We want a walking scorpion robot that children from eight up build themselves, for our construction toy range. It should have six legs, two claws and a tail over its back. It walks, and it can turn left and right, until something presses on its nose. Then it snaps its claws and strikes with the tail. Shops keep asking for a kit where the child sees how the movement works, and where the same pieces go back in the box and become another model. So building, rebuilding and changing the batteries must need no tools. We expect 20,000 kits a year at a middle price: not a pocket-money toy, but parents compare.

Built, it has to stand on a school shelf, so keep it within 500 mm long, 350 wide and 300 high, even with everything stretched out. With batteries it should weigh no more than 1 kg. It lives indoors on tables and hard floors. Each leg should take a step at least every two seconds, a claw snap or a tail strike should take less than a second, and the sting should thrust at least 100 mm or nobody will jump. It runs on ordinary AA cells, 9 V in all, and a set should last an hour of walking. Children program it from a phone or over a USB cable. It must pass EN 71 and EN 62115, and a jammed motor must not get hot.

We have our own moulding hall and toolroom, a small machine shop, printers for samples and an assembly line. Boards, motors, springs, wire goods, sheet metal and packaging come from suppliers we already use.

## Design

The brief asks for two things that pull apart: a robot that moves with some force, and a box of loose pieces that a child joins by hand. I start with the movement, because it fixes the number of motors and so the weight.

**Three legs on one crank**

The obvious layout is a motor for each leg. With claws and tail that makes eight. A geared unit around a 20 g can motor comes to about 45 g, and with four units I estimate the robot at 0.92 kg. Four more would take it to 1.10 kg, over the limit. One motor for all six legs would save weight but could not steer. So I use one motor per side, and linkages share its motion among three legs.

On each side an 80-tooth gear carries a crank pin at 20 mm radius. The middle leg hangs on that pin. Its top is tied to the rear leg, 70 mm away, and a tie rod carries the swing forward to the front leg. Everything lies in 10 mm layers: side frame, gear and rear leg, middle and front legs, tie rod. Clear leg shells hang outside the tie rods. They give the scorpion its outline but never touch the floor.

Half the weight, 4.5 N, on a 20 mm lever needs about 0.09 N m at the crank. A 6 V can motor gives 1.5 mN m at 5,600 rpm. With 40:1 inside the unit and 20:80 outside, the crank turns at 5,600 / 160 = 35 rpm, a step every 1.7 s. At 75% efficiency in the gearbox and 90% in the open mesh it gets 1.5 × 160 × 0.75 × 0.9 = 162 mN m. A worm would be simpler, but at about 40% it would leave 86 mN m, which is too little. I therefore take three spur stages, 12:30, 10:32 and 9:45. If one foot carries the whole robot it needs 0.18 N m, briefly above the rated value but far below the 0.65 N m at stall.

**A sting that stays level**

A single tail rod would tip the sting by the 60° that it swings. Two rods, 120 mm between pins and pivoted 20 mm apart, form a parallelogram and keep it level. A 10 mm crank pulls a 70 mm link on a 20 mm arm, which swings the rods from 77° to 138°. The sting travels 120 × (cos 77.4° − cos 137.7°) = 115 mm. A link one hole longer would swing them from 25° to 108°, and the strike would end some 50 mm further back. Rods of 160 mm would push the sting past the 300 mm height.

The tail's moving parts weigh about 80 g. At most 89 mm ahead of the pivot, they ask for 0.07 N m there, or about 0.04 N m at the crank. A 32:1 unit and a 20:40 mesh give 0.065 N m at 88 rpm, a strike every 0.7 s. Acceleration adds about 0.08 kg × (0.12 m)² × 0.53 × (9.2/s)² = 0.05 N m at the pivot, or 0.03 N m at the crank, and the 0.26 N m at stall covers both.

One 32:1 unit drives both claws through a cross shaft. I bevel one end of the 20-tooth gears at 45°, so the same piece meshes in line or at right angles, and the kit needs no separate bevel gear. Each claw crank gets 0.016 N m, which is 1.6 N on its 10 mm pin. That is a snap and not a grip. Near the dead centres the force rises, and the finger test must look there.

**Pieces a child can pull apart**

I set a 10 mm grid. Rods are 9.9 × 9.8 mm, and their holes are 7.8 mm at the mouths with a 6.7 mm land in the middle. The seat takes friction pegs; the land catches split pins and serves as the bearing for cross axles 6.4 mm across. At 175 rpm an axle's surface moves at only 59 mm/s, so I use no ball bearings.

Rods and frames are ABS, which is tough and holds its size. Pins, axles and open gears are acetal, which slides and springs. At stall the walking pinion carries 0.18 N m / 10 mm = 18 N, and its teeth see 18 / (4.9 × 1 × 0.32) = 11.5 MPa. Shells and motor cases are polycarbonate, most of them clear or smoked, so the child can see in. Pins that seat in it have no crush ribs, since these would craze it; only the softer pegs of the horns and the nose's feeler keep theirs. Horns and feeler are polyethylene, which gives when it pokes someone.

Nearly every piece of our own is injection moulded. One robot holds 72 pins, 1.44 million a year, and no slower process makes sense. Moulding asks for draft, even walls, and holes that part at their lands. Where holes run two ways, side cores form the second set. Motors, steel spindles, contacts, switches, the soft cap in the nose and plugged leads are bought; the boards and the sensor's spring are made to our drawings.

**Cells, board and leads**

Six cells laid lengthwise in two rows need over 100 mm before contacts and walls. Crosswise, at 14.7 mm pitch, they take 88 mm. That gives a controller 70 × 100 mm, which sits on the trunk as the scorpion's back, with the cell bay hanging between the side frames. Ribs beside each plus contact keep a reversed cell off it.

The board pulses the 9 V down to 6 V for the motors. Each bridge is limited to 1 A, and a 0.35 A resettable fuse at each motor port cuts off a motor that stalls on the cells. The board has radio and USB, with protection against static at the socket because children touch it. I add a 5 V inlet for use at a desk; the motors then get about 4 V and run slower.

All four motors sit on the trunk, so no lead crosses a moving joint. Three leads drop between the tail boom and a curved guide rod beside it. Plugs are keyed, and motors and sensors use different pins, so a wrong plug meets no live pin.

**Building it and getting back in**

The factory welds the motor units and the touch sensor, and screws the controller shut. The child builds the rear frame and tail boom, then the flanks with their motors, the front frames and sensor, the claw drive, legs, claws, the nose's feeler and the tail. The controller goes in near the end, followed by the crown plate and the plugs.

To change cells the child pulls the plugs and the crown, slides the controller 9 mm forward, lifts it out and slides the cover off. That needs no tools, but it is slow. I accept it for the sake of a low, compact trunk.

**Checking against the brief**

- Size: met. About 438 mm long from the nose's feeler to the tail right back, 310 across the leg shells, and 265 high (105 to the pivot, 120 of rod, 32 of sting, 8 of lowered foot).
- Mass: my budget is 850 g. The pieces add up to about 0.92 kg, over my budget but inside 1 kg. To be weighed.
- Step: missed for the front legs. Every leg swings once in 1.7 s at the motor's rated speed, but the front feet end 6 mm above the bottom of the large gears, too high to bear weight each time. Hinged one 10 mm hole lower, they would end 4 mm below the gears, level with the rear feet. The middle feet reach 8 mm lower still and lift the robot at every turn. How far it then tips, and whether the front feet come down in time to bear weight, has to be worked out first.
- Snap and strike: met at rated speed, 0.34 s and 0.7 s.
- Thrust: met, 115 mm.
- Turning: each side has its own motor. How tightly it turns is to be tested.
- Tables and hard floors: the feet are bare ABS, so their grip on a smooth top is to be tested. If they slip, they need soft caps.
- Nose: partly met. The claws reach 44 to 52 mm further forward than the button, so a flat wall would meet the claws before a bare button. A blunt feeler in the button's front socket therefore reaches 56 mm ahead, 2 mm more than the claws and the button's travel take (52 + 2 = 54 mm). An open claw reaches 44 mm ahead at 92 mm to the side, so a wall more than about 6° askew (10 mm in 92) still meets it first; whether the robot then swings square, and whether so long a lever jams the button, is to be tested. If it doesn't swing square, or the button jams, the nose needs a bumper ahead of the claws and as wide as they are, with a switch at each end; a push at the end of a crossbar on the feeler would jam the button's short guide.
- An hour on a set: two motors at 0.3 A and 6 V, plus 0.1 A, draw about 0.5 A from the cells. An alkaline AA gives at least 1 Ah at that drain, so a set should last about 1 / 0.5 = 2 hours; to be tested.
- Supply: met by the 9 V string. Programming: radio and USB are there; the software is still to be written and tested.
- No tools: met for building and for the slow cell change above. Pulling a joint pin out takes an estimated 48 N, which may still be a lot for a child of eight; to be tested. Its barbs rise 0.4 mm over 0.9 mm; at 0.5 over 0.7 they would ask for 73 N. The legs still hold together: a foot that drags sideways under the whole robot pries at one joint with 9 N × 0.4 × 45 mm / 5 mm = 32 N.
- Jammed motor: limited and fused; the case temperature is to be tested. On the 5 V inlet a stall draws only about 1 A × 4 / 6 = 0.67 A, and a fuse that holds 0.35 A may need 0.7 A to trip, so there the board must time the motors out or keep them off.
- EN 71 and EN 62115: to be tested. The open gears and crossing legs can catch a finger too, and need guards if they fail the finger test. The horns sit on claws that snap, so they end in a ball of 2.5 mm radius. A tip of 0.6 mm would press on skin about 17 times as hard for the same force, (2.5 / 0.6)².
- Volume: suits moulding. Price: not costed, and the many moulds are the risk.

One more weak spot remains. The large gears reach 6 mm lower than the front feet, so while a middle foot is lifted, the gear beside it carries that side and rolls the way the robot walks. The lower front hinge has to take the gears off the floor as well.

The nose button stops on three pins in its case. Without them the switch would take whatever a child pushes, and through the feeler every bump as well. Pins and switch never end at quite the same depth, so the stem wears a soft cap that reaches 0.8 mm too far and gives. It presses with about 2.5 MPa × 4.9 mm² × 0.8 / 3.8 = 2.6 N on a switch that needs 1 N.

**Hanging front feet**

The model that follows still lacks front legs that reach the floor, and that holds up its release.

design.py (build123d, millimetres) builds the pieces and their assembly, and ends with product, the parts list, where each made piece names the folder of its shop programs. Its other words: bodies: what moves as one, the first standing still; joins: how the copies of a body hold; joints: a tree, each at 0 in the pose drawn; stops: copies that meet at the end of a range; loops: pins that close a linkage; couples: gears, screws, belts and cables; springs: their two ends; cables: drawn only; order: each copy with the way it comes from, and how far; show: about six seconds of the product at work; yearly: how many are made in a year; spec: the ratings, loads, sizes and flows of such a product; drives: what moves each axis; tools: tool points with their payload; balances: it walks, flies, swims or balances. Part 1 of 3:

FILE: design.py
"""Scorpion robot from a construction kit: six walking legs, two claws and a striking tail, on four gear motors."""

import functools
import math

from build123d import *


# The kit's standard: rods, holes, pegs, pins and cross axles
PITCH = 10
HALF = PITCH / 2
ROD_W, ROD_T = 9.9, 9.8  # across and along the holes
DRAFT = 0.6
HOLE_D, LEAD_IN = 7.8, 0.3
LAND_D, LAND_L = 6.7, 2.4  # the narrow middle of a hole
SEAT_L = HALF - LAND_L / 2
GRIP_L = 2.8  # the part of a seat or peg that has no draft
SOCKET_L, SOCKET_DISH = 8.5, 0.6
RING_R = 4.85
GRIP, CAN_GRIP, AXLE_GRIP, WIRE_GRIP = 0.06, 0.04, 0.02, 0.01  # interference of pegs and pins, the can's boss, axles, and spindles and contact legs
PEG_D, PEG_L, PEG_BORE = HOLE_D + GRIP, 3.7, 5.4
RIB_CRUSH, RIB_R = 0.2, 0.6  # crush ribs on pegs and pins and in cross bores: tight by twice the moulding tolerance
STUD_NECK, STUD_HEAD = 5.6, 1.5
NOTCH_W, NOTCH_IN, NOTCH_OUT, NOTCH_DEEP = 2.8, 2.2, 3.8, 3
SADDLE_L, SADDLE_W, SADDLE_FLOOR = 9.6, 7.8, 3
NOSE_D, NOSE_L, ANCHOR_BORE, ANCHOR_FLOOR = 6.5, 1.1, 4.6, 1.2
JOINT_L, JOINT_SHANK, JOINT_COLLAR, JOINT_BARB, JOINT_BARB_W, JOINT_RAMP = 18.4, 6.45, 7.55, 7.4, 6.6, 0.9
JOINT_BORE, JOINT_SLIT, JOINT_SLIT_L, JOINT_COLLAR_L = 4.6, 1.5, 8, 4.6
BUTTON_D, BUTTON_T, BUTTON_KNOB_D, BUTTON_KNOB_L = 9.8, 1.2, 7.2, 4
CAP_D, CAP_T, CAP_BORE = 8.6, 1.5, 3.4
AXLE_D, AXLE_ARM = 6.4, 2
AXLE_SHORT, AXLE_MEDIUM, AXLE_LONG = 30, 45, 65
AXLE_HEADED, AXLE_HEAD_L = 14, 3.4
LOCK_D, LOCK_T = 9.4, 4.8

# Kit gears
MODULE, PRESSURE_ANGLE, BACKLASH = 1, 20, 0.16
SMALL_Z, MEDIUM_Z, LARGE_Z = 20, 40, 80
GEAR_FACE, GEAR_CONE, GEAR_HUB_R = 4.9, 2.5, 4.5
SMALL_DISH_R, SMALL_DISH, SMALL_CORE_R, SMALL_CORE = 5.6, 1.5, 6.8, 4.2
MEDIUM_CRANK, MEDIUM_RIM_R, MEDIUM_RIB, MEDIUM_WEB = 10, (16.4, 15.2), 1.2, (3, 4.8)
LARGE_CRANK, LARGE_RIM_R, LARGE_WEB, LARGE_BOSS_R = 20, (35.6, 35.2), (2.6, 4.6), 5.4
MEDIUM_BOSSES, MEDIUM_EYES = {(-MEDIUM_CRANK, 0): ROD_T, (MEDIUM_CRANK, 0): ROD_T}, [(0, -MEDIUM_CRANK), (0, MEDIUM_CRANK)]  # bosses: place and height
LARGE_BOSSES = {(x, y): GEAR_FACE + GEAR_CONE for x in (-LARGE_CRANK, 0, LARGE_CRANK) for y in (-LARGE_CRANK, 0, LARGE_CRANK) if x or y}
LARGE_BOSSES[LARGE_CRANK, 0] = ROD_T  # only the crank pin's boss stands above the rim, and holds the middle leg clear of the others
BOSS_LEAD_IN = 0.5  # a rod that leans on its pin rides up this chamfer
EYE_D, EYE_BOSS_R = 4.2, 3.3
EYE_SUNK = 2  # the eyes end so far short of a gear's back, which leaves room for the barbs of a shaft plug
PRONG_D, PRONG_BARB, PRONG_TIP_L, PRONG_SLIT, PRONG_SLIT_L, PRONG_PLAY = 4, 4.9, 1.7, 1, 6.4, 0.1  # the shaft plug's thin end

# Motor unit: x from the output toward the can, z along the output
CASE_L, CASE_W, CASE_HALF, CASE_R, CASE_WALL, CASE_MID = 49.8, 29.8, 14.9, 3, 1.2, 10
CASE_PEGS = [(-10, 0), (10, 0), (0, 10), (0, -10), (20, -10)]
CASE_POSTS = [(x, y) for x in (-12.2, 32.2) for y in (-12.2, 12.2)]
CASE_SLOTS, CASE_SLOT_L, CASE_SLOT_W, CASE_SLOT_DEEP = (0, 20), 4, 1.8, 0.2
LIP_H, LIP_PLAY, RIDGE_W, RIDGE_H = 0.6, 0.1, 0.4, 0.3  # step joint and energy director of the ultrasonic welds
LEAD_D, LEAD_X, LEAD_HOLE = 3.4, 27.5, 3.6
LEAD_STOP_D, LEAD_STOP_L, CORE_D = 5.4, 1.5, 0.8
SEAT_T, SEAT_PLAY = 1.4, 0.08
CAN_D, CAN_L, CAN_BOSS_D, CAN_SHAFT_D, CAN_SHAFT_L, CAN_PIP_D, CAN_PIP_R = 24.4, 12.6, 6.2, 2, 13, 1.4, 8.5  # 300-size can motor
CAN_FLAT, CAN_TABS, CAN_TAB_Z = 0.5, (66, 56), 10
CAN_AT, FIRST_AT, SECOND_AT = (21.2, 0), (12.19, -5.4), (12.45, 5.1)  # the last mesh is set 0.05 close, as the hub's play opens it
FINE_MODULE, FINE_BACKLASH, FINE_SHIFT = 0.5, 0.1, {9: 0.5, 10: 0.5, 12: 0.3, 14: 0.3}  # the shift, by the pinion's teeth
PINION_ADDENDUM, WHEEL_ADDENDUM, FINE_DEDENDUM = 0.95, 1.05, 1.35  # long teeth: contact ratios of 1.4 and more
STAGE_1 = {40: (12, 30), 32: (14, 28)}  # teeth, by the unit's ratio
STAGE_2, STAGE_3 = (10, 32), (9, 45)
FIRST_Z, SECOND_Z, OUTPUT_Z, PINION_Z = (-12, -9.6), (-8.6, -5.8), (-5, -1), (-12.2, -9.1)
FIRST_TOP, SECOND_TOP, END_PLAY = -5.7, -0.9, 0.15
SPINDLE_D, SPINDLE_L, SPINDLE_PLAY, SPINDLE_BOSS_D = 1.5, 14, 0.08, 3.8
SPINDLE_SEAT = SPINDLE_D - WIRE_GRIP
HUB_D, HUB_STEP_D, HUB_PLAY = 8.6, 9.8, 0.2

# Controller: origin in the middle of the base's floor
BOX_W, BOX_L, BOX_R, BOX_H, BOX_DECK, BOX_WALL = 70.1, 100.1, 5.05, 18.7, 19.9, 1.8
BOX_SEAM, BOX_BLEND, DECK_SLOPE, PORT_RIM_R = 4.4, 0.6, 35, 5.8
PORTS = [(x, y) for x in (-20, 20) for y in (-20, -5, 10, 25)]
PORT_PINS = [(0, 0), (1.4, 1.4), (-1.4, 1.4), (-1.4, -1.4), (1.4, -1.4)]
PORT_PIN_D, PORT_FLOOR, PORT_FLOOR_T, PORT_PIN_TOP = 0.7, 13.4, 1.2, 18.4
KEY_W, KEY_R, KEY_TOP, KEY_PLAY = 1.4, 3, 19.4, 0.15  # a key in the front of each port's well stops a turned plug above the pins
CORNER_PAIRS = [(x, y) for x in (-30, 30) for y in (-40, 40)]
CORNER_HOLES = [(x, y + way * HALF) for x, y in CORNER_PAIRS for way in (-1, 1)]
DECK_HOLES, LAMPS = [(-10, 45), (0, 45), (10, 45)], [(-10, 35), (10, 35)]
SIDE_HOLES, SIDE_WINDOWS, END_HOLE_X, LOW_HOLE_Z, HIGH_HOLE_Z = (-35, -25, -5, 15, 35), (-25, -5, 15), 20, 5, 15
PAD_DEEP, WINDOW_W, WINDOW_Z, WINDOW_DEEP = 6.3, 7.6, (10.2, 17), 4.4
GRILLE_AT, GRILLE_D, GRILLE_RINGS = (0, 25), 1.3, ((3.6, 8), (6.4, 4))
KNOB_AT, KNOB_W, KNOB_R, KNOB_Z, KNOB_HOLE = (0, -35), 6.2, 2, (14, 30), 7.6
KNOB_SHAFT_D, KNOB_FLAT, KNOB_RING_R = 4, 1.2, (5.2, 6.6)
MIC_AT, LABEL_X, LABEL_R = (-9, -22), 11.2, 3
BOX_SCREWS, SCREW_BOSS_D, SCREW_PILOT, SCREW_CLEAR = [(-9, 14.7), (9, 14.7), (-20, -29.4), (20, -29.4)], 4.6, 1.7, 2.5
BOARD_W, BOARD_Y, BOARD_Z, BOARD_T, MASK = 56.6, (-46, 43), 3.4, 1.6, 0.03
TONGUE_X, TONGUE_Y = -33.1, (1, 29.3)  # the board reaches out to the right wall for the USB socket and the supply inlet
INLETS, USB_SILL = {"USB": (11, 11.4, 11), "jack": (25, 7, 11)}, 1.6  # y, width and top in the right wall; a USB plug's body of 10.6 x 8.5 passes
SWITCH_AT, SWITCH_BODY, SWITCH_PINS, SWITCH_LEGS = (-26, -15), (4.4, 8.6, 4.4), (-2, 0, 2), (-4.1, 4.1)  # the power switch, at the right wall
LEVER_W, LEVER_L, LEVER_TRAVEL, LEVER_PLAY = 2, 8, 2, 0.4
LAMP_Z, LAMP_LEADS, POT_H, POT_LEADS = 8.2, 2.54, 6.5, [(-2.5, 6.5), (0, 6.5), (2.5, 6.5)]
CELL_D, CELL_L, CELL_PITCH, CELL_Z, CELLS = 14.3, 50.3, 14.7, -9, 6  # AA cells
CELL_Y = [(k - (CELLS - 1) / 2) * CELL_PITCH for k in range(CELLS)]
BAY_W, BAY_L, BAY_H, BAY_WALL = 55.2, 93.2, 18.5, 1.6
BASE_PEGS, BOX_SLIDE = [(x, 50, -HALF) for x in (-END_HOLE_X, END_HOLE_X)], 9
GUARD_GAP, GUARD_T, GUARD_OUT, GUARD_Z = 6, 1.4, 1.6, -12.5  # ribs beside each plus contact pass an AA cell's 5.5 x 1 pip, and keep its flat end 0.6 off
CONTACT_T, CONTACT_LEG_D, CONTACT_LEG_IN, CONTACT_DIMPLE, CONTACT_PRESS = 0.3, 1.4, 1, 1, 0.3
CONTACT_W, CONTACT_Z = {"+": GUARD_GAP - 0.4, "-": 9}, -16
LEDGE_X, LEDGE_Y, LEDGE_L, LEDGE_T, LEDGE_PLAY, HOOK_T = 30.6, 36, 5, 1.3, 0.2, 1.4
COVER_W, COVER_L, COVER_T, COVER_SLIDE, TAB_W, TAB_L, TAB_BARB = 64.8, 99.4, 1.5, 6, 10, 16, 0.8
PLUG_D, PLUG_L = 9.8, 16.5

# Touch sensor: z forward from the seam
SENSOR_W, SENSOR_FRONT, SENSOR_BACK, SENSOR_WALL, SENSOR_R = 29.8, 12, 14, 1.5, (4, 1.5)
SENSOR_GROOVE_W, SENSOR_GROOVE_DEEP = 3, 0.4
NOSE_BUTTON_D, NOSE_TIP_D, NOSE_FLANGE, NOSE_CONE, NOSE_TRAVEL = 15.6, 10.6, (6, 7.5), (16, 26), 2
SENSOR_BOARD_W, SENSOR_BOARD_Z, SENSOR_PINS, SENSOR_PIN_D = 23, -9.6, [(7.9, 2.1), (-5.8, 5.8), (-2.1, -7.9)], 3.4  # the pins hold the board and stop the button
SENSOR_LEAD_AT, SENSOR_PADS, SENSOR_PEG_Z, TACT_W, TACT_H = (7.5, -7.5), (-1, 1), -9, 4.5, 5
SPRING_D, SPRING_WIRE, SPRING_SEAT, SPRING_FREE, SPRING_COILS = 11.6, 0.7, 14, 25, 6
STEM_CAP_R, STEM_CAP_L, STEM_CAP_T, STEM_R = 2.8, 8, 3, 1.6  # the cap's end is 3.8 thick when free
FEELER_R, FEELER_L, FEELER_PEG = 4.9, 56, 5.2  # the claws reach 52 ahead of the button, which travels 2

# Claw and sting plate: a ribbed profile, swung about an upright axis on its inner side
SHELL_T = 1.8
PLATE_AXIS = (-140, 20)
PLATE_PROFILE = [(136, 8.8), (150, 8.4), (159.5, 7), (165, 4.4), (173, 2.8), (182, -0.8), (192, -6.4)]
PLATE_OUTLINE = [(0.1, -39.8), (0.1, 10.3), (48.3, 9), (42, -28), (26, -66.5), (15.5, -48.5)]
PLATE_LUGS, PLATE_SOCKETS, PLATE_SOCKET_Z, LUG_T = (0, -30), [(41, -3), (28.5, -50)], -8.9, 4.9
# Leg shell and back plate: heights over the distance from the root
LEG_PROFILE = [(0.1, 5.4), (18, 3), (36.3, -1.7), (44, -6.8), (54, -9.9), (68, -20.3), (80, -33.9)]
LEG_SHELL_W, LEG_TOE_X, LEG_TOE_Z, LEG_TOE_R = 31, 74.8, -39, 4.6
BACK_R, BACK_TOP, BACK_FLAT, BACK_FALL = 115, 5.8, 9, 2.6
BACK_OUTLINE = [(0.1, 17), (22, 16), (33, 14.8), (48, 14.8), (61, 10), (63, 7)]
BACK_SCOOPS, BACK_SCOOP_DEEP = [[(10, 6), (28.5, 6), (28.5, 20), (18, 20)], [(30, 20), (30, 8), (32, 6), (39, 6), (40, 5), (65, 5), (65, 20)]], 0.4
WEDGE_L, WEDGE_FOOT_L, WEDGE_OUT, WEDGE_SLOPE, WEDGE_T, WEDGE_SOCKET, WEDGE_PEG_Z = 50, 45, 9, 42, 1.5, 15, -9
HORN_SECTIONS = [(0.1, 0, 0, 4.9), (4.5, 0.6, 14, 4.7), (8.6, 3.4, 42, 3.7), (11, 8.6, 72, 3), (11.2, 14.6, 100, 2.4)]  # out, forward, turn, radius
HORN_TIP_R = 2.5  # a ball ends the horn
GUIDE_R, GUIDE_TAIL = 20, 24.5

# Claw arm, from its pivot in the middle of its head
ARM_HEAD_ANGLE, ARM_ELBOW, ARM_ELBOW_Z, ARM_ELBOW_D, ARM_ELBOW_TOP = 39, (56, -13), -10, 12, -1.5
ARM_TIP_Z, ARM_WALL, ARM_W = (-15.8, -9.7), 1.3, 9.4
CLAW_PLATE_AT, CLAW_PLATE_ANGLE = (32.8, -40.5, -7), -20.5
BAR_T, BAR_BEND = 6.4, 4.7

# Axes: (y, z) of those that lie crosswise, (x, y) of the upright ones
LEG_CRANK, LEG_PINION, REAR_PIVOT, FRONT_PIVOT = (0, 45), (-50, 45), (60, 45), (-70, 55)
MIDDLE_LINK, TIE_AT, REAR_ARM, FRONT_ARM, TIE_LINK, LEG_FOOT = 70, 30, 50, 60, 80, 40
CLAW_SHAFT, CLAW_CRANK, CLAW_PIVOT, CLAW_LINK = (-130, 105), (40, -130), (50, -100), 60
TAIL_PINION, TAIL_CRANK, TAIL_PIVOT, TAIL_SPREAD = (60, 95), (90, 95), (160, 105), 20
TAIL_ARM, TAIL_ROD, STING_TILT = 20, 120, 20.5
TAIL_LINK = 70
LEG_CRANK_ANGLE = {1: 120, -1: 162}
CLAW_CRANK_ANGLE = {1: -18, -1: 0}
TAIL_CRANK_ANGLE = 131


def polar(centre, radius, angle):
    return centre[0] + radius * math.cos(math.radians(angle)), centre[1] + radius * math.sin(math.radians(angle))


def bearing_to(start, end):
    return math.degrees(math.atan2(end[1] - start[1], end[0] - start[0]))


def knee(start, first, end, second, hand=1):
    """Where two links of these lengths meet, to the left (1) or right (-1) of the line from start to end."""
    span = math.dist(start, end)
    return polar(start, first, bearing_to(start, end) + hand * math.degrees(math.acos((first**2 + span**2 - second**2) / (2 * first * span))))


def facing(point, way):
    """A place whose z points along way."""
    return Location(Plane(origin=point, z_dir=way))


def at(point, along, up):
    return Location(Plane(origin=point, x_dir=along, z_dir=up))


def turned(profile):
    """A solid of revolution about z, from (radius, z) corners."""
    with BuildPart() as solid:
        with BuildSketch(Plane.XZ):
            Polygon(*profile, align=None)
        revolve(axis=Axis.Z)
    return solid.part


@functools.cache
def kit_hole():
    """The kit's through hole: a seat at each mouth and a land between them."""
    half = [(LAND_D / 2 + 0.07, LAND_L / 2), (HOLE_D / 2 - 0.06, LAND_L / 2), (HOLE_D / 2, ROD_T / 2 - LEAD_IN - GRIP_L), (HOLE_D / 2, ROD_T / 2 - LEAD_IN), (HOLE_D / 2 + 1.5 * LEAD_IN, ROD_T / 2 + LEAD_IN / 2), (0, ROD_T / 2 + LEAD_IN / 2)]
    return turned([(r, -z) for r, z in half[::-1]] + [(LAND_D / 2, 0)] + half)


@functools.cache
def kit_socket(depth=SOCKET_L, dish=0.0):
    """A blind hole, going down from a grid plane at z = 0; its floor may be dished."""
    return turned([(0, -depth - dish), *[(1, -depth - dish)] * bool(dish), (LAND_D / 2 - 0.07, -depth), (LAND_D / 2 + 0.07, -SEAT_L), (HOLE_D / 2 - 0.05, -SEAT_L), (HOLE_D / 2, -LEAD_IN - GRIP_L), (HOLE_D / 2, -LEAD_IN), (HOLE_D / 2 + 1.5 * LEAD_IN, LEAD_IN / 2), (0, LEAD_IN / 2)])


def crush_ribs(low, high):
    """Four ribs along a peg, whose crests give way in the seat."""
    with BuildPart() as ribs:
        with BuildSketch(Plane.XY.offset(low)):
            with PolarLocations((HOLE_D + RIB_CRUSH) / 2 - RIB_R, 4, start_angle=45):
                Circle(RIB_R)
        extrude(amount=high - low)
    return ribs.part


@functools.cache
def kit_peg(root=0.4, ribbed=True):
    """A hollow peg, rising from a grid plane at z = 0. One that goes into polycarbonate has no ribs, which would craze the seat."""
    with BuildPart() as peg:
        add(turned([(0, -root), (PEG_D / 2, -root), (PEG_D / 2, GRIP_L), (PEG_D / 2 - LEAD_IN, PEG_L), (PEG_BORE / 2 + 0.05, PEG_L), (PEG_BORE / 2, 0), (0, 0)]))
        if ribbed:
            add(crush_ribs(-root, GRIP_L - 0.1))
    return peg.part


@functools.cache
def kit_stud():
    """The dual frame's peg: a head on a neck."""
    with BuildPart() as stud:
        add(turned([(0, -0.4), (PEG_D / 2, -0.4), (PEG_D / 2, 0.9), (STUD_NECK / 2, 0.9), (STUD_NECK / 2, PEG_L - STUD_HEAD), (PEG_D / 2, PEG_L - STUD_HEAD), (PEG_D / 2, PEG_L - LEAD_IN), (PEG_D / 2 - LEAD_IN, PEG_L), (0, PEG_L)]))
        add(crush_ribs(PEG_L - STUD_HEAD + 0.1, PEG_L - LEAD_IN - 0.2))
    return stud.part


@functools.cache
def kit_notch():
    """A small pocket beside the waist between two holes that lie along x, going down from a face at z = 0."""
    with BuildPart() as notch:
        with BuildSketch(Plane.XY.offset(-NOTCH_DEEP)):
            Polygon((0, NOTCH_IN), (NOTCH_W / 2, NOTCH_OUT), (-NOTCH_W / 2, NOTCH_OUT), align=None)
        extrude(amount=NOTCH_DEEP + 0.1, taper=-DRAFT)
    return notch.part


@functools.cache
def kit_notches():
    """The four small pockets between two holes of a rod."""
    with BuildPart() as notches:
        with Locations(*[Location((0, 0, ROD_T / 2), (0, 0, turn)) for turn in (0, 180)]):
            add(kit_notch())
        mirror(about=Plane.XY)
    return notches.part


@functools.cache
def kit_saddles():
    """The pockets above and below a hole that runs along y, which leave its tube standing."""
    with BuildPart() as saddles:
        with BuildSketch(Plane.XY.offset(SADDLE_FLOOR)):
            Rectangle(SADDLE_L, SADDLE_W)
        extrude(amount=HALF - SADDLE_FLOOR + 0.05, taper=-DRAFT)
        mirror(about=Plane.XY)
        Cylinder(RING_R - 0.03, PITCH, rotation=(90, 0, 0), mode=Mode.SUBTRACT)
    return saddles.part


def cross(grow=0.0):
    """The section of a cross axle, larger by grow across every pair of faces."""
    with BuildSketch() as section:
        Rectangle(AXLE_D + 1, AXLE_ARM + grow)
        Rectangle(AXLE_ARM + grow, AXLE_D + 1)
        Circle((AXLE_D + grow) / 2, mode=Mode.INTERSECT)
    return section.sketch


def cross_bore(low, high):
    """The gripping stretch of a bore for a cross axle: over its first GRIP_L a crush rib bears on the tip of each arm."""
    with BuildPart() as bore:
        extrude(Pos(0, 0, low) * cross(-AXLE_GRIP), amount=high - low)
        with BuildSketch(Plane.XY.offset(low)):
            with PolarLocations((AXLE_D - RIB_CRUSH) / 2 + RIB_R, 4):
                Circle(RIB_R)
        extrude(amount=GRIP_L, mode=Mode.SUBTRACT)
    return bore.part


def cells(places):
    return [(i * PITCH, j * PITCH) for i, j in places]


def make_rod(count, rounded=False):
    """A rod along x, with its first hole at the origin."""
    with BuildPart() as rod:
        with BuildSketch():
            with Locations(((count - 1) * HALF, 0)):
                if rounded:
                    SlotCenterToCenter((count - 1) * PITCH, ROD_W)
                else:
                    Rectangle((count - 1) * PITCH + ROD_W, ROD_W)
        extrude(amount=ROD_T / 2, both=True, taper=DRAFT)
        with Locations(*cells((i, 0) for i in range(count))):
            add(kit_hole(), mode=Mode.SUBTRACT)
        with Locations(*cells((i + 0.5, 0) for i in range(count - 1))):
            add(kit_notches(), mode=Mode.SUBTRACT)
    return rod.part


def make_dual_rod(count, peg, socket):
    """A rod whose holes run along z and y in turn; it may start with a peg and end in a socket."""
    holes = range(count - socket)
    with BuildPart() as rod:
        with BuildSketch():
            with Locations(((count - 1) * HALF, 0)):
                Rectangle((count - 1) * PITCH + ROD_W, ROD_W)
        extrude(amount=ROD_T / 2, both=True, taper=DRAFT)
        with Locations(*[Location((i * PITCH, 0, 0), (90 * (i % 2), 0, 0)) for i in holes]):
            add(kit_hole(), mode=Mode.SUBTRACT)
        if saddles := [i for i in holes if count > 3 and i % 2 or count > 5 and i]:
            with Locations(*[Location((i * PITCH, 0, 0), (90 * (1 - i % 2), 0, 0)) for i in saddles]):
                add(kit_saddles(), mode=Mode.SUBTRACT)
        if peg:
            with Locations(facing((-HALF, 0, 0), (-1, 0, 0))):
                add(kit_peg())
        if socket:
            with Locations(facing((count * PITCH - HALF, 0, 0), (1, 0, 0))):
                add(kit_socket(dish=SOCKET_DISH), mode=Mode.SUBTRACT)
    return rod.part


def frame_blank(columns, rows, bars):
    """A frame's border and cross bars, with its corner hole at the origin."""
    posts = (0, *bars, columns - 1)
    with BuildPart() as blank:
        with BuildSketch():
            with Locations(((columns - 1) * HALF, (rows - 1) * HALF)):
                Rectangle((columns - 1) * PITCH + ROD_W, (rows - 1) * PITCH + ROD_W)
        extrude(amount=ROD_T / 2, both=True, taper=DRAFT)
        with BuildSketch():
            for left, right in zip(posts, posts[1:]):
                with Locations(((left + right) * HALF, (rows - 1) * HALF)):
                    Rectangle((right - left) * PITCH - ROD_W, (rows - 1) * PITCH - ROD_W)
        extrude(amount=HALF, both=True, taper=-DRAFT, mode=Mode.SUBTRACT)
    return blank.part


def frame_holes(places):
    """Kit holes at these grid places, and the notches between neighbours."""
    spots = [Location((x, y, 0)) * kit_hole() for x, y in cells(places)]
    spots += [Location(((i + 0.5) * PITCH, j * PITCH, 0)) * kit_notches() for i, j in places if (i + 1, j) in places]
    spots += [Location((i * PITCH, (j + 0.5) * PITCH, 0), (0, 0, 90)) * kit_notches() for i, j in places if (i, j + 1) in places]
    return spots


def make_frame(columns, rows=5, bars=()):
    """A frame with two pegs at its first end and two sockets in the corners of its last."""
    edges = (0, rows - 1)
    places = [(i, j) for i in range(columns) for j in range(rows) if (j in edges) != (i == columns - 1) or i in (0, *bars)]
    with BuildPart() as frame:
        add(frame_blank(columns, rows, bars))
        add(frame_holes(places), mode=Mode.SUBTRACT)
        with Locations(*[facing((-HALF, j * PITCH, 0), (-1, 0, 0)) for j in edges]):
            add(kit_peg())
        with Locations(*[facing((columns * PITCH - HALF, j * PITCH, 0), (1, 0, 0)) for j in edges]):
            add(kit_socket(), mode=Mode.SUBTRACT)
    return frame.part


def make_long_frame():
    return make_frame(15, bars=(5, 9))  # the cross bars


def make_square_frame():
    return make_frame(5)


DUAL_COLUMNS, DUAL_ROWS, DUAL_BARS = 13, 3, (3, 9)


def make_dual_frame():
    """The 3 x 13 frame of the tail: every second hole of its long sides opens outward."""
    edges, odd = (0, DUAL_ROWS - 1), range(1, DUAL_COLUMNS, 2)
    places = [(i, j) for i in range(0, DUAL_COLUMNS, 2) for j in edges] + [(i, 1) for i in (0, *DUAL_BARS, DUAL_COLUMNS - 1)]
    with BuildPart() as frame:
        add(frame_blank(DUAL_COLUMNS, DUAL_ROWS, DUAL_BARS))
        add(frame_holes(places), mode=Mode.SUBTRACT)
        with Locations(*cells((i, j) for i in odd for j in edges)):
            add(kit_saddles(), mode=Mode.SUBTRACT)
        for j, way in zip(edges, (-1, 1)):
            for i in odd:
                with Locations(facing((i * PITCH, j * PITCH + way * HALF, 0), (0, way, 0))):
                    add(kit_socket(SOCKET_L if i in DUAL_BARS else PITCH + 1), mode=Mode.SUBTRACT)
        with Locations(*[facing((-HALF, j * PITCH, 0), (-1, 0, 0)) for j in edges]):
            add(kit_stud())
    return frame.part


CONVERTER_CELLS = [(0, 1), (0, 2), (1, 2)]


def make_converter():
    """Right-angle converter: a socket below, a peg to the side and a peg on its overhang."""
    e = ROD_W / 2
    with BuildPart() as converter:
        with BuildSketch():
            Polygon((-e, -e), (e, -e), (e, 2 * PITCH - e), (PITCH + e, 2 * PITCH - e), (PITCH + e, 2 * PITCH + e), (-e, 2 * PITCH + e), align=None)
        extrude(amount=ROD_T / 2, both=True, taper=DRAFT)
        add(frame_holes(CONVERTER_CELLS), mode=Mode.SUBTRACT)
        with Locations(facing((HALF, PITCH, 0), (1, 0, 0)), facing((PITCH, 2 * PITCH + HALF, 0), (0, 1, 0))):
            add(kit_peg())
        with Locations(facing((0, -HALF, 0), (0, -1, 0))):
            add(kit_socket(), mode=Mode.SUBTRACT)
    return converter.part


def guide_band(width, start, end, tail=0.0):
    """A stretch of the curved rod's plan between two angles, and on along its straight tail."""
    with BuildSketch() as band:
        with BuildLine():
            outer = CenterArc((0, 0), GUIDE_R + width / 2, start, end - start)
            inner = CenterArc((0, 0), GUIDE_R - width / 2, start, end - start)
            Line(outer @ 0, inner @ 0)
            Polyline(outer @ 1, *([outer @ 1 - (0, tail), inner @ 1 - (0, tail)] if tail else []), inner @ 1)
        make_face()
    return band.sketch


def make_curved_rod():
    """A quarter bend with a straight tail; the rear leads drop through it."""
    pocket, web = ROD_W - 2.8, 0.9
    with BuildPart() as rod:
        extrude(guide_band(ROD_W, 90.3, 180, GUIDE_TAIL), amount=ROD_T / 2, both=True, taper=DRAFT)
        for stretch in (guide_band(pocket, 95, 128), guide_band(pocket, 138, 180, GUIDE_TAIL - 1.5)):
            for way in (1, -1):
                extrude(Pos(0, 0, way * web) * stretch, amount=HALF, dir=(0, 0, way), taper=-DRAFT, mode=Mode.SUBTRACT)
        with Locations(facing((0, GUIDE_R, 0), (1, 0, 0))):
            add(kit_peg())
    return rod.part


def make_anchor_pin(gap=0, ribbed=True):
    """A friction pin for two seats that face each other over this gap. The grey ones hold the polycarbonate shells, and have no ribs."""
    seat = gap / 2 + PEG_L
    end = seat + NOSE_L
    half = [(PEG_D / 2, gap / 2 + GRIP_L), (PEG_D / 2 - LEAD_IN, seat), (NOSE_D / 2, seat), (NOSE_D / 2 - 0.05, end)]
    with BuildPart() as pin:
        with BuildSketch(Plane.XZ):
            Polygon((0, end - ANCHOR_FLOOR), (ANCHOR_BORE / 2 - (2 * end - ANCHOR_FLOOR) * math.tan(math.radians(DRAFT)), end - ANCHOR_FLOOR), (ANCHOR_BORE / 2, -end), *[(r, -z) for r, z in half[::-1]], *half, (0, end), align=None)
        revolve(axis=Axis.Z)
        if ribbed:
            add(crush_ribs(0.1 - gap / 2 - GRIP_L, gap / 2 + GRIP_L - 0.1))
    return pin.part


def pin_barbs():
    """The oval barbs on the lower end of a split pin. They close to pass the land of a hole, and are ramped to come out again."""
    start, end, r = HALF + LAND_L / 2, JOINT_L / 2, JOINT_BARB_W / 2
    with BuildPart() as barbs:
        with GridLocations(JOINT_BARB - JOINT_BARB_W, 0, 2, 1):
            add(turned([(0, 0.1 - end), (r - 0.5, 0.1 - end), (r, 2 - end), (r, -start - JOINT_RAMP), (r - 0.4, -start), (0, -start)]))
    return barbs.part


def pin_slit():
    """The slit in the lower end of a split pin."""
    with BuildPart() as slit:
        with BuildSketch(Plane.XZ):
            with Locations((0, -JOINT_L / 2)):
                SlotOverall(2 * JOINT_SLIT_L, JOINT_SLIT, rotation=90)
        extrude(amount=HALF, both=True)
    return slit.part


def make_joint_pin():
    """A pin with two split ends, on which two rods turn. Wherever it floats, its ends stay inside their holes and clear of the frame that they pass."""
    end, collar, ends = JOINT_L / 2, JOINT_COLLAR_L / 2, (Rotation(0, 0, 0), Rotation(180, 0, 0))
    half = [(JOINT_COLLAR / 2, collar), (JOINT_SHANK / 2, collar + 0.6), (JOINT_SHANK / 2, end), (0, end)]
    with BuildPart() as pin:
        with BuildSketch(Plane.XZ):
            Polygon(*[(x, -z) for x, z in half[::-1]], *half, align=None)
        revolve(axis=Axis.Z)
        with Locations(*ends):
            add(pin_barbs())
        add(turned([(0, -end), (JOINT_BORE / 2 + 0.1, -end), (JOINT_BORE / 2, 0), (JOINT_BORE / 2 + 0.1, end), (0, end)]), mode=Mode.SUBTRACT)
        with Locations(*ends):
            add(pin_slit(), mode=Mode.SUBTRACT)
    return pin.part


def make_button_pin():
    """A peg below a flange, with a knob to pull it by."""
    top = BUTTON_T + BUTTON_KNOB_L
    with BuildPart() as pin:
        with BuildSketch(Plane.XZ):
            Polygon((0, BUTTON_T), (0, 0), (PEG_BORE / 2, 0), (PEG_BORE / 2 + 0.05, -PEG_L), (PEG_D / 2 - LEAD_IN, -PEG_L), (PEG_D / 2, -GRIP_L), (PEG_D / 2, 0), (BUTTON_D / 2, 0), (BUTTON_D / 2, BUTTON_T), (BUTTON_KNOB_D / 2, BUTTON_T), (BUTTON_KNOB_D / 2 - 0.1, top), (ANCHOR_BORE / 2 + 0.1, top), (ANCHOR_BORE / 2, BUTTON_T), align=None)
        revolve(axis=Axis.Z)
        add(crush_ribs(0.1 - GRIP_L, 0))
    return pin.part


def make_shaft_plug():
    """The tail's crank pin, from the grid plane between link and gear. A head and a peg hold it in the link; its split prong turns in an eye of the gear, between a shoulder and two barbs."""
    face, seat, gear = HALF + ROD_T / 2, HALF + LAND_L / 2 + 0.1, -HALF - ROD_T / 2
    top, shoulder, catch = face + CAP_T, gear + GEAR_FACE + GEAR_CONE + PRONG_PLAY, gear + EYE_SUNK
    end, r = catch - PRONG_TIP_L, PRONG_D / 2
    with BuildPart() as plug:
        with BuildSketch(Plane.XZ):
            Polygon((0, end), (r - 0.5, end), (r, catch - 0.5), (r, shoulder), (JOINT_SHANK / 2, shoulder), (JOINT_SHANK / 2, seat), (PEG_D / 2 - LEAD_IN, seat), (PEG_D / 2, face - GRIP_L), (PEG_D / 2, face),
                    (CAP_D / 2, face), (CAP_D / 2, top), (CAP_BORE / 2, top), (CAP_BORE / 2 - 0.15, shoulder + SHELL_T), (0, shoulder + SHELL_T), align=None)
        revolve(axis=Axis.Z)
        fillet(plug.edges().group_by(Axis.Z)[-1].sort_by(SortBy.RADIUS)[-1], 0.5)
        add(crush_ribs(face + 0.1 - GRIP_L, face))
        with GridLocations(PRONG_BARB - PRONG_D, 0, 2, 1):
            add(turned([(0, end + 0.1), (r - 0.8, end + 0.1), (r, catch - 0.6), (r, catch - 0.4), (r - 0.5, catch), (0, catch)]))
        with BuildSketch(Plane.XZ):
            with Locations((0, end)):
                SlotOverall(2 * PRONG_SLIT_L, PRONG_SLIT, rotation=90)
        extrude(amount=HALF, both=True, mode=Mode.SUBTRACT)
    return plug.part


def make_axle(length):
    """A cross axle along x, with a lead-in at each end."""
    with BuildPart() as axle:
        extrude(Plane.YZ * cross(), amount=length)
        with BuildSketch():
            Polygon((0, 0), (0, AXLE_D / 2 - 0.5), (1, AXLE_D / 2 + 0.5), (length - 1, AXLE_D / 2 + 0.5), (length, AXLE_D / 2 - 0.5), (length, 0), align=None)
        revolve(axis=Axis.X, mode=Mode.INTERSECT)
    return axle.part


def make_headed_axle():
    """The tail crank's axle, from under its head. The head lies sunk in the boom, so that nothing turns beside the leads."""
    with BuildPart() as axle:
        with Locations((-1, 0, 0)):
            add(make_axle(AXLE_HEADED + 1))
        with BuildSketch():
            Polygon((0.05, 0), (0, JOINT_COLLAR / 2), (0.4 - AXLE_HEAD_L, JOINT_COLLAR / 2), (0.05 - AXLE_HEAD_L, JOINT_COLLAR / 2 - 0.4), (-AXLE_HEAD_L, 0), align=None)
        revolve(axis=Axis.X)
    return axle.part


def make_axle_lock():
    with BuildPart() as lock:
        with BuildSketch():
            Circle(LOCK_D / 2)
        extrude(amount=LOCK_T, taper=DRAFT)
        add(cross_bore(0, LOCK_T), mode=Mode.SUBTRACT)
    return lock.part


def tooth_outline(teeth, module=MODULE, shift=0.0, addendum=1.0, dedendum=1.25, backlash=BACKLASH):
    """The outline of an involute gear, with a tooth on +x."""
    angle, pitch_r = math.radians(PRESSURE_ANGLE), module * teeth / 2
    base, tip, root = pitch_r * math.cos(angle), pitch_r + module * (addendum + shift), pitch_r - module * (dedendum - shift)
    start = max(base, root)
    involute = lambda a: math.tan(a) - a
    half = lambda r: math.degrees((module * (math.pi / 2 + 2 * shift * math.tan(angle)) - backlash) / (2 * pitch_r) + involute(angle) - involute(math.acos(min(base / r, 1))))
    flank, step, edges = (start, 0.6 * start + 0.4 * tip, tip), 360 / teeth, []
    for k in range(teeth):
        up, down = ([polar((0, 0), r, k * step + way * half(r)) for r in flank] for way in (-1, 1))
        foot_up, foot_down, foot_next = (polar((0, 0), root, a) for a in (k * step - half(start), k * step + half(start), (k + 1) * step - half(start)))
        edges += [Edge.make_three_point_arc(*up), Edge.make_line(up[-1], down[-1]), Edge.make_three_point_arc(*down[::-1]), Edge.make_line(foot_down, foot_next)]
        if start > root:
            edges += [Edge.make_line(foot_up, up[0]), Edge.make_line(down[0], foot_down)]
    return Wire(edges)


def kit_teeth(teeth):
    """Straight teeth that end in a 45 degree bevel, so that two gears mesh in line or at right angles."""
    outline = tooth_outline(teeth)
    bevel = outline.scale(1 - GEAR_CONE / (MODULE * teeth / 2))
    return Solid.make_loft([outline, Pos(0, 0, GEAR_FACE) * outline, Pos(0, 0, GEAR_FACE + GEAR_CONE) * bevel], ruled=True)


def make_small_gear():
    top = GEAR_FACE + GEAR_CONE
    with BuildPart() as gear:
        add(kit_teeth(SMALL_Z))
        with BuildSketch(Plane.XY.offset(top)):
            Circle(SMALL_DISH_R)
        extrude(amount=-SMALL_DISH, taper=10, mode=Mode.SUBTRACT)
        add(turned([(GEAR_HUB_R, 0), (SMALL_CORE_R, 0), (SMALL_CORE_R - 0.1, SMALL_CORE), (GEAR_HUB_R + 0.1, SMALL_CORE)]), mode=Mode.SUBTRACT)
        add(cross_bore(0, top), mode=Mode.SUBTRACT)
    return gear.part


def gear_wheel(teeth, rim_r, web, bosses, eyes, boss_r, ribs=()):
    """A kit gear with a thin web, a hub, bosses with kit holes for crank pins, and small eyes."""
    top = GEAR_FACE + GEAR_CONE
    with BuildPart() as gear:
        add(kit_teeth(teeth))
        for radius, level, way in zip(rim_r, web, (-1, 1)):
            with BuildSketch(Plane.XY.offset(level)):
                Circle(radius)
            extrude(amount=way * top, taper=-DRAFT, mode=Mode.SUBTRACT)
        for places, radius, foot, height in (([(0, 0)], GEAR_HUB_R, 0, top), *[([place], boss_r, 0, high) for place, high in bosses.items()], (eyes, EYE_BOSS_R, EYE_SUNK, top)):
            with Locations(*places):
                add(turned([(0, foot), (radius, foot), (radius + 0.1, web[0]), (radius + 0.1, web[1]), (radius, height - BOSS_LEAD_IN), (radius - BOSS_LEAD_IN, height), (0, height)]))
        for angle in ribs:
            with BuildSketch(Plane.XY.offset(web[0])):
                Rectangle(2 * rim_r[0] + 1, MEDIUM_RIB, rotation=angle)
            extrude(amount=0.3 - web[0], taper=DRAFT)
        with Locations(*[(x, y, high - ROD_T / 2) for (x, y), high in bosses.items()]):
            add(kit_hole(), mode=Mode.SUBTRACT)
        with Locations(*eyes):
            Cylinder(EYE_D / 2, 2 * PITCH, mode=Mode.SUBTRACT)
        add(cross_bore(0, top), mode=Mode.SUBTRACT)
    return gear.part


def make_medium_gear():
    return gear_wheel(MEDIUM_Z, MEDIUM_RIM_R, MEDIUM_WEB, MEDIUM_BOSSES, MEDIUM_EYES, LARGE_BOSS_R + 0.3, ribs=(56, 124))


def make_large_gear():
    eyes = [(x, y) for x in (-PITCH, PITCH) for y in (-PITCH, PITCH)]
    return gear_wheel(LARGE_Z, LARGE_RIM_R, LARGE_WEB, LARGE_BOSSES, eyes, LARGE_BOSS_R)


# Motor unit

CASE_ROOM = (CASE_L - 2 * CASE_WALL, CASE_W - 2 * CASE_WALL, CASE_R - CASE_WALL)  # length, width, corner


def round_room(room, out):
    """The plan of a room, so far out into its wall."""
    length, width, corner = room
    with BuildSketch() as plan:
        RectangleRounded(length + 2 * out, width + 2 * out, corner + out)
    return plan.sketch


def weld_lip(room, wall):
    """The inner half of a wall, standing on the seam at z = 0."""
    with BuildPart() as lip:
        extrude(round_room(room, (wall - LIP_PLAY) / 2) - round_room(room, 0), amount=LIP_H)
    return lip.part


def weld_rebate(room, wall):
    """The room for that lip in the other half. The ridge on its floor is drawn as moulded: it melts into the lip as the seam closes."""
    middle = (wall - LIP_PLAY) / 4
    with BuildPart() as rebate:
        extrude(round_room(room, (wall + LIP_PLAY) / 2), amount=LIP_H)
        for way, mode in ((1, Mode.SUBTRACT), (-1, Mode.ADD)):
            loft([Pos(0, 0, z) * round_room(room, middle + way * width / 2) for z, width in ((LIP_H, RIDGE_W), (LIP_H - RIDGE_H, 0.05))], ruled=True, mode=mode)
    return rebate.part


def case_room():
    """The inside of a case half, from the seam at z = 0."""
    with BuildPart() as room:
        with BuildSketch():
            with Locations((CASE_MID, 0)):
                RectangleRounded(*CASE_ROOM)
        extrude(amount=CASE_HALF - CASE_WALL, taper=DRAFT)
    return room.part


def case_half():
    """A cup on the seam at z = 0, with its pegs, the output's bearing and half the lead's hole."""
    with BuildPart() as half:
        with BuildSketch():
            with Locations((CASE_MID, 0)):
                RectangleRounded(CASE_L, CASE_W, CASE_R)
        extrude(amount=CASE_HALF, taper=DRAFT)
        fillet(half.edges().group_by(Axis.Z)[-1], 0.6)
        add(case_room(), mode=Mode.SUBTRACT)
        with BuildSketch(Plane.XY.offset(CASE_HALF - CASE_WALL)):  # corner posts hold the seat plate
            with Locations(*CASE_POSTS):
                RectangleRounded(3.4, 3.4, 1)
        extrude(amount=SEAT_T / 2 + CASE_WALL - CASE_HALF, taper=DRAFT)
        with Locations(*[(x, y, CASE_HALF + 0.1) for x, y in CASE_PEGS]):
            add(kit_peg())
        with Locations((0, 0, CASE_HALF)):
            Cylinder((HUB_D + HUB_PLAY) / 2, 4 * CASE_WALL, mode=Mode.SUBTRACT)
        with Locations(facing((LEAD_X, CASE_W / 2, 0), (0, 1, 0))):
            Cylinder(LEAD_HOLE / 2, 4 * CASE_WALL, mode=Mode.SUBTRACT)
    return half.part


def make_motor_half():
    """The half that holds the can, behind a curved rib."""
    with BuildPart() as half:
        add(case_half())
        with Locations((CASE_MID, 0)):
            add(weld_rebate(CASE_ROOM, CASE_WALL), mode=Mode.SUBTRACT)
        with BuildSketch(Plane.XY.offset(CASE_HALF - CASE_WALL)):
            with Locations(CAN_AT):
                SlotArc(Edge.make_circle(CAN_D / 2 + 0.75, start_angle=125, end_angle=235), 1.2)
        extrude(amount=-2.8)
    return half.part


def case_slots():
    """Two shallow slots at the seam of each long wall."""
    with BuildPart() as slots:
        with BuildSketch():
            with Locations(*[(x, way * CASE_W / 2) for x in CASE_SLOTS for way in (-1, 1)]):
                Rectangle(CASE_SLOT_L, 2 * CASE_SLOT_DEEP)
        extrude(amount=-CASE_SLOT_W, taper=3)
    return slots.part


def make_gear_half():
    """The half over the gears, with a boss for each spindle."""
    floor = CASE_WALL - CASE_HALF
    with BuildPart() as half:
        add(mirror(case_half(), about=Plane.XY, mode=Mode.PRIVATE))
        add(case_slots(), mode=Mode.SUBTRACT)
        with Locations((CASE_MID, 0)):
            add(weld_lip(CASE_ROOM, CASE_WALL))
        with Locations((LEAD_X, CASE_W / 2)):
            Box(LEAD_HOLE + 0.4, 4 * CASE_WALL, 2 * LIP_H, align=(Align.CENTER, Align.CENTER, Align.MIN), mode=Mode.SUBTRACT)
        for at, top in ((FIRST_AT, FIRST_Z[0] - END_PLAY), (SECOND_AT, SECOND_Z[0] - END_PLAY)):
            with BuildSketch(Plane.XY.offset(floor)):
                with Locations(at):
                    Circle(SPINDLE_BOSS_D / 2)
            extrude(amount=top - floor, taper=DRAFT)
            with BuildSketch(Plane.XY.offset(floor)):
                with Locations(at):
                    Circle(SPINDLE_SEAT / 2)
            extrude(amount=top - floor, mode=Mode.SUBTRACT)
    return half.part


def make_motor_seat():
    """The plate in the seam: it lines up the halves and carries the can and both spindles."""
    with BuildPart() as seat:
        with BuildSketch():
            with Locations((CASE_MID, 0)):
                RectangleRounded(CASE_L - 2 * CASE_WALL - SEAT_PLAY, CASE_W - 2 * CASE_WALL - SEAT_PLAY, CASE_R - CASE_WALL)
            Circle(HUB_D / 2 + 0.4, mode=Mode.SUBTRACT)
            with Locations(CAN_AT):
                Circle((CAN_BOSS_D - CAN_GRIP) / 2, mode=Mode.SUBTRACT)
            with Locations(FIRST_AT, SECOND_AT):
                Circle(SPINDLE_SEAT / 2, mode=Mode.SUBTRACT)
            with Locations((LEAD_X, CASE_W / 2)):
                SlotOverall(14, LEAD_STOP_D + 0.4, rotation=90, mode=Mode.SUBTRACT)
        extrude(amount=SEAT_T / 2, both=True)
        with BuildSketch(Plane.XY.offset(-SEAT_T / 2)):  # half a boss, on the side away from the output gear, keeps the first gear down
            with Locations(Location(FIRST_AT, bearing_to((0, 0), FIRST_AT))):
                Circle(SPINDLE_BOSS_D / 2 + 0.1)
                Circle(SPINDLE_SEAT / 2 + 0.1, mode=Mode.SUBTRACT)
                Rectangle(PITCH, PITCH, align=(Align.MAX, Align.CENTER), mode=Mode.SUBTRACT)
        extrude(amount=FIRST_TOP + END_PLAY + SEAT_T / 2, taper=2 * DRAFT)
        with Locations(*[(CAN_AT[0], way * CAN_PIP_R, SEAT_T / 2) for way in (-1, 1)]):
            Cylinder(CAN_PIP_D / 2, 1.2, align=(Align.CENTER, Align.CENTER, Align.MIN))
    return seat.part

def make_can():
    """300-size can motor, from its front face; two holes in that face take the seat's pips."""
    with BuildPart() as can:
        Cylinder(CAN_D / 2, CAN_L, align=(Align.CENTER, Align.CENTER, Align.MIN))
        fillet(can.edges().filter_by(GeomType.CIRCLE), 0.6)
        Cylinder(CAN_BOSS_D / 2, SEAT_T, align=(Align.CENTER, Align.CENTER, Align.MAX))
        with Locations((0, -CAN_PIP_R), (0, CAN_PIP_R)):
            Cylinder(CAN_PIP_D / 2 + 0.05, 3.2, mode=Mode.SUBTRACT)
        Cylinder(CAN_SHAFT_D / 2 + 0.03, 2 * CAN_L - 2, mode=Mode.SUBTRACT)
        with Locations(*[Location((*polar((0, 0), CAN_D / 2, angle), CAN_TAB_Z), (0, 0, angle)) for angle in CAN_TABS]):  # solder tabs
            Box(2.4, 1.2, 0.3)
    return can.part


def d_section(diameter, flat, grow=0.0):
    """The section of a shaft with a flat so far from its axis, larger by grow."""
    with BuildSketch() as section:
        Circle((diameter + grow) / 2)
        with Locations((0, flat + grow / 2)):
            Rectangle(PITCH, PITCH, align=(Align.CENTER, Align.MIN), mode=Mode.SUBTRACT)
    return section.sketch


def make_can_shaft():
    """The motor's shaft; the pinion sits on its flat, against the flat's end."""
    shoulder = PINION_Z[1] - SEAT_T / 2
    with BuildPart() as shaft:
        with BuildSketch(Plane.XY.offset(shoulder)):
            Circle(CAN_SHAFT_D / 2)
        extrude(amount=CAN_L - 1.1 - shoulder)
        extrude(Pos(0, 0, -CAN_SHAFT_L) * d_section(CAN_SHAFT_D, CAN_FLAT), amount=CAN_SHAFT_L + shoulder)
    return shaft.part


def make_lead_stop():
    """An insulating ring that is pushed on a lead once this is threaded into its case. It takes the pull off the solder joints; the teeth that bite the sheath are left out"""
    with BuildPart() as stop:
        with BuildSketch():
            Circle(LEAD_STOP_D / 2)
            Circle(LEAD_D / 2, mode=Mode.SUBTRACT)
        extrude(amount=LEAD_STOP_L)
    return stop.part


def make_spindle():
    with BuildPart() as spindle:
        Cylinder(SPINDLE_D / 2, SPINDLE_L, align=(Align.CENTER, Align.CENTER, Align.MIN))
        chamfer(spindle.edges().filter_by(GeomType.CIRCLE), 0.15)
    return spindle.part


def fine_teeth(stage, wheel, level):
    """The face of a stage's pinion (0) or wheel (1) at that height. The pinion is shifted out; the wheel is shifted in, and thinned for the backlash."""
    way, addendum, backlash = (-1, WHEEL_ADDENDUM, FINE_BACKLASH) if wheel else (1, PINION_ADDENDUM, 0)
    return Pos(0, 0, level) * Face(tooth_outline(stage[wheel], FINE_MODULE, way * FINE_SHIFT[stage[0]], addendum, FINE_DEDENDUM, backlash))


def make_motor_pinion(ratio):
    low, high = PINION_Z
    with BuildPart() as pinion:
        extrude(fine_teeth(STAGE_1[ratio], 0, low), amount=high - low, dir=(0, 0, 1))
        extrude(d_section(CAN_SHAFT_D, CAN_FLAT, -GRIP), amount=-CASE_HALF, mode=Mode.SUBTRACT)
    return pinion.part


def make_first_gear(ratio):
    """Stepped gear between the motor's pinion and the second gear."""
    with BuildPart() as gear:
        extrude(fine_teeth(STAGE_1[ratio], 1, FIRST_Z[0]), amount=FIRST_Z[1] - FIRST_Z[0], dir=(0, 0, 1))
        extrude(fine_teeth(STAGE_2, 0, FIRST_Z[1]), amount=FIRST_TOP - FIRST_Z[1], dir=(0, 0, 1))
        Cylinder((SPINDLE_D + SPINDLE_PLAY) / 2, 2 * CASE_HALF, mode=Mode.SUBTRACT)
    return gear.part


def make_second_gear():
    with BuildPart() as gear:
        extrude(fine_teeth(STAGE_2, 1, SECOND_Z[0]), amount=SECOND_Z[1] - SECOND_Z[0], dir=(0, 0, 1))
        extrude(fine_teeth(STAGE_3, 0, SECOND_Z[1]), amount=SECOND_TOP - SECOND_Z[1], dir=(0, 0, 1))
        Cylinder((SPINDLE_D + SPINDLE_PLAY) / 2, 2 * CASE_HALF, mode=Mode.SUBTRACT)
    return gear.part


def make_output_gear():
    """The last gear, on a hub that takes a cross axle from either side."""
    end, step, lean = CASE_HALF - 0.1, CASE_WALL + END_PLAY - CASE_HALF, 0.15
    with BuildPart() as gear:
        extrude(fine_teeth(STAGE_3, 1, OUTPUT_Z[0]), amount=OUTPUT_Z[1] - OUTPUT_Z[0], dir=(0, 0, 1))
        add(turned([(0, -end), (HUB_D / 2 - 0.02, -end), (HUB_D / 2, step), (HUB_STEP_D / 2 - 0.1, step), (HUB_STEP_D / 2, OUTPUT_Z[0]), (HUB_D / 2 + lean, OUTPUT_Z[1]), (HUB_D / 2, -step), (HUB_D / 2 - 0.02, end), (0, end)]))
        add(cross_bore(-GRIP_L / 2, GRIP_L / 2), mode=Mode.SUBTRACT)
        for way in (1, -1):
            loft([Pos(0, 0, way * GRIP_L / 2) * cross(-AXLE_GRIP), Pos(0, 0, way * end) * cross(0.28)], ruled=True, mode=Mode.SUBTRACT)
    return gear.part


# Controller


def box_room():
    """The inside of the top shell, before pads and bosses."""
    with BuildPart() as room:
        with BuildSketch():
            RectangleRounded(BOX_W - 2 * BOX_WALL, BOX_L - 2 * BOX_WALL, BOX_R - BOX_WALL)
        extrude(amount=BOX_H - BOX_WALL, taper=DRAFT)
    return room.part


def box_wall_holes():
    """(place, way out, with a window above) of each kit socket in the top shell's walls."""
    sides = [((way * 35, y, LOW_HOLE_Z), (way, 0, 0), y in SIDE_WINDOWS) for way in (-1, 1) for y in SIDE_HOLES if way > 0 or not TONGUE_Y[0] < y < TONGUE_Y[1]]
    rear = [((x, 50, LOW_HOLE_Z), (0, 1, 0), True) for x in (-END_HOLE_X, END_HOLE_X)]
    return sides + rear + [((x, -50, HIGH_HOLE_Z), (0, -1, 0), False) for x in (-END_HOLE_X, END_HOLE_X)]


LEVER_Z, LEVER_SLOT = BOARD_Z + BOARD_T + SWITCH_BODY[2] / 2, LEVER_W + LEVER_TRAVEL + 2 * LEVER_PLAY


def box_inlets():
    """Notches in the right wall for the USB socket, the supply inlet and the switch."""
    with BuildPart() as inlets:
        for y, width, top in (*INLETS.values(), (SWITCH_AT[1], LEVER_SLOT + 0.2, LEVER_Z + LEVER_W / 2 + LEVER_PLAY)):
            with BuildSketch(Plane.XY.offset(BOX_SEAM)):
                with Locations((-BOX_W / 2, y)):
                    Rectangle(2 * BOX_WALL + 1.4, width)
            extrude(amount=top - BOX_SEAM, taper=DRAFT)
    return inlets.part


SIDE_PAIR = sum(SIDE_HOLES[:2]) / 2  # between the two sockets that touch


def box_rings(grow=0.0):
    """The rings round the low sockets. They hang below the seam, into notches of the base's rim, and so locate the top."""
    with BuildPart() as rings:
        with Locations(*[facing(point, way) for point, way, _ in box_wall_holes() if point[2] == LOW_HOLE_Z]):
            Cylinder(RING_R + grow, 2 * PAD_DEEP + 1)
        with Locations(*[(way * BOX_W / 2, SIDE_PAIR, LOW_HOLE_Z) for way in (-1, 1)]):
            Box(2 * PAD_DEEP, PITCH, 2 * (RING_R + grow))
    return rings.part


def port_key(grow=0.0):
    """The plan of the key in a port's well, larger by grow at both sides and the inner end."""
    with BuildSketch() as key:
        with Locations((0, grow - KEY_R)):
            Rectangle(KEY_W + 2 * grow, HALF - KEY_R - 0.6 + grow, align=(Align.CENTER, Align.MAX))
    return key.sketch


def make_controller_top():
    ceiling, board_top = BOX_H - BOX_WALL, BOARD_Z + BOARD_T + MASK
    with BuildPart() as shell:
        with BuildSketch():
            RectangleRounded(BOX_W, BOX_L, BOX_R)
        extrude(amount=BOX_H, taper=0.5)
        fillet(shell.edges().group_by(Axis.Z)[-1], BOX_BLEND)
        with BuildSketch(Plane.XY.offset(BOX_H)):  # raised deck, with a lobe round each port
            Rectangle(3 * PITCH, BOX_L - 2)
            for x, y in PORTS:
                with Locations((x * 0.75, y)):
                    SlotCenterToCenter(PITCH, 2 * PORT_RIM_R)
        extrude(amount=BOX_DECK - BOX_H, taper=DECK_SLOPE)
        with BuildSketch(Plane.XY.offset(BOX_DECK)):  # rims round the corner holes and along both ends
            with Locations(*CORNER_PAIRS):
                SlotCenterToCenter(PITCH, 2 * RING_R - 0.06, rotation=90)
            with Locations(DECK_HOLES[1]):
                SlotCenterToCenter(2 * PITCH, 2 * RING_R - 0.06)
            with Locations((0, -46.8)):
                Rectangle(49, 6)
        extrude(amount=BOX_H - BOX_BLEND - BOX_DECK)
        add(box_room(), mode=Mode.SUBTRACT)
        for (x, y, z), (a, b, _), _ in box_wall_holes():  # a pad behind each socket
            with BuildSketch(Plane.XY.offset(ceiling)):
                with Locations((x - a * (PAD_DEEP + 1) / 2, y - b * (PAD_DEEP + 1) / 2)):
                    Rectangle(*((PAD_DEEP - 1, PITCH + 0.4) if a else (PITCH + 0.4, PAD_DEEP - 1)))
            extrude(amount=z - HALF - ceiling, taper=DRAFT)
        with BuildPart(mode=Mode.SUBTRACT):  # only the rings reach below the seam
            Box(2 * BOX_W, 2 * BOX_L, 2 * BOX_SEAM)
            add(box_rings(), mode=Mode.SUBTRACT)
        with BuildSketch(Plane.XY.offset(ceiling)):  # wells
            with Locations(*CORNER_PAIRS):
                SlotCenterToCenter(PITCH, 2 * RING_R + 0.1, rotation=90)
            with Locations(DECK_HOLES[1]):
                SlotCenterToCenter(2 * PITCH, 2 * RING_R + 0.1)
            with Locations(*[(x, y + HALF) for x, y in LAMPS]):
                SlotCenterToCenter(PITCH, 2 * RING_R, rotation=90)
            with Locations(*PORTS):
                Circle(RING_R + 0.1)
        extrude(amount=PORT_FLOOR - PORT_FLOOR_T - ceiling, taper=DRAFT)
        with Locations(*BOX_SCREWS):
            add(turned([(SCREW_PILOT / 2 + 0.05, board_top), (SCREW_BOSS_D / 2, board_top), (SCREW_BOSS_D / 2 + 0.3, ceiling), (SCREW_PILOT / 2 - 0.15, ceiling)]))
        with Locations(*[(x, y, PITCH * 2) for x, y in CORNER_HOLES + DECK_HOLES]):
            add(kit_socket(2 * PITCH - PORT_FLOOR), mode=Mode.SUBTRACT)
        with Locations(*PORTS, *LAMPS):
            add(turned([(0, PORT_FLOOR), (HOLE_D / 2 - 0.06, PORT_FLOOR), (HOLE_D / 2, BOX_DECK - LEAD_IN - GRIP_L), (HOLE_D / 2, BOX_DECK - LEAD_IN), (HOLE_D / 2 + LEAD_IN, BOX_DECK), (0, BOX_DECK)]), mode=Mode.SUBTRACT)
        for x, y in PORTS:
            extrude(Pos(x, y, PORT_FLOOR) * port_key(), amount=KEY_TOP - PORT_FLOOR, taper=DRAFT)
        with Locations(*[Location((x, y, BOX_DECK), (0, 0, turn)) for x, y in CORNER_PAIRS for turn in (-90, 90)], *[at((way * 35, SIDE_PAIR, LOW_HOLE_Z), (0, -way, 0), (way, 0, 0)) for way in (-1, 1)]):
            add(kit_notch(), mode=Mode.SUBTRACT)
        with BuildSketch(Plane.XY.offset(board_top + 1)):  # openings in the top
            with Locations(*[(x + a, y + b) for x, y in PORTS for a, b in PORT_PINS]):
                Circle(PORT_PIN_D / 2 + 0.18)
            with Locations(*LAMPS):
                Circle(2.65)
            with Locations(KNOB_AT):
                Circle(KNOB_HOLE / 2)
            with Locations(GRILLE_AT, MIC_AT, *[polar(GRILLE_AT, r, k * 360 / n) for r, n in GRILLE_RINGS for k in range(n)]):
                Circle(GRILLE_D / 2)
        extrude(amount=BOX_DECK, mode=Mode.SUBTRACT)
        with BuildSketch(Plane.XY.offset(BOX_DECK)):  # recesses for the port labels, and a ring round the knob
            for x, y in PORTS:
                with Locations((math.copysign(LABEL_X, x), y)):
                    RegularPolygon(LABEL_R, 5, rotation=0 if x > 0 else 180)
            with Locations(KNOB_AT):
                Circle(KNOB_RING_R[1])
                Circle(KNOB_RING_R[0], mode=Mode.SUBTRACT)
        extrude(amount=-0.5, mode=Mode.SUBTRACT)
        for (x, y, z), way, window in box_wall_holes():
            with Locations(facing((x, y, z), way)):
                add(kit_socket(HALF), mode=Mode.SUBTRACT)
            if window:
                with BuildSketch(Plane(origin=Vector(x, y, sum(WINDOW_Z) / 2) - Vector(way) * WINDOW_DEEP, x_dir=(0, 0, 1), z_dir=way)):
                    Rectangle(WINDOW_Z[1] - WINDOW_Z[0], WINDOW_W)
                extrude(amount=HALF, taper=-DRAFT, mode=Mode.SUBTRACT)
        add(box_inlets(), mode=Mode.SUBTRACT)
    return shell.part


def contact_legs():
    """(x, y) of every cell contact's leg: one at each end of each cell."""
    return [(way * (BAY_W / 2 - CONTACT_LEG_IN), y) for way in (-1, 1) for y in CELL_Y]
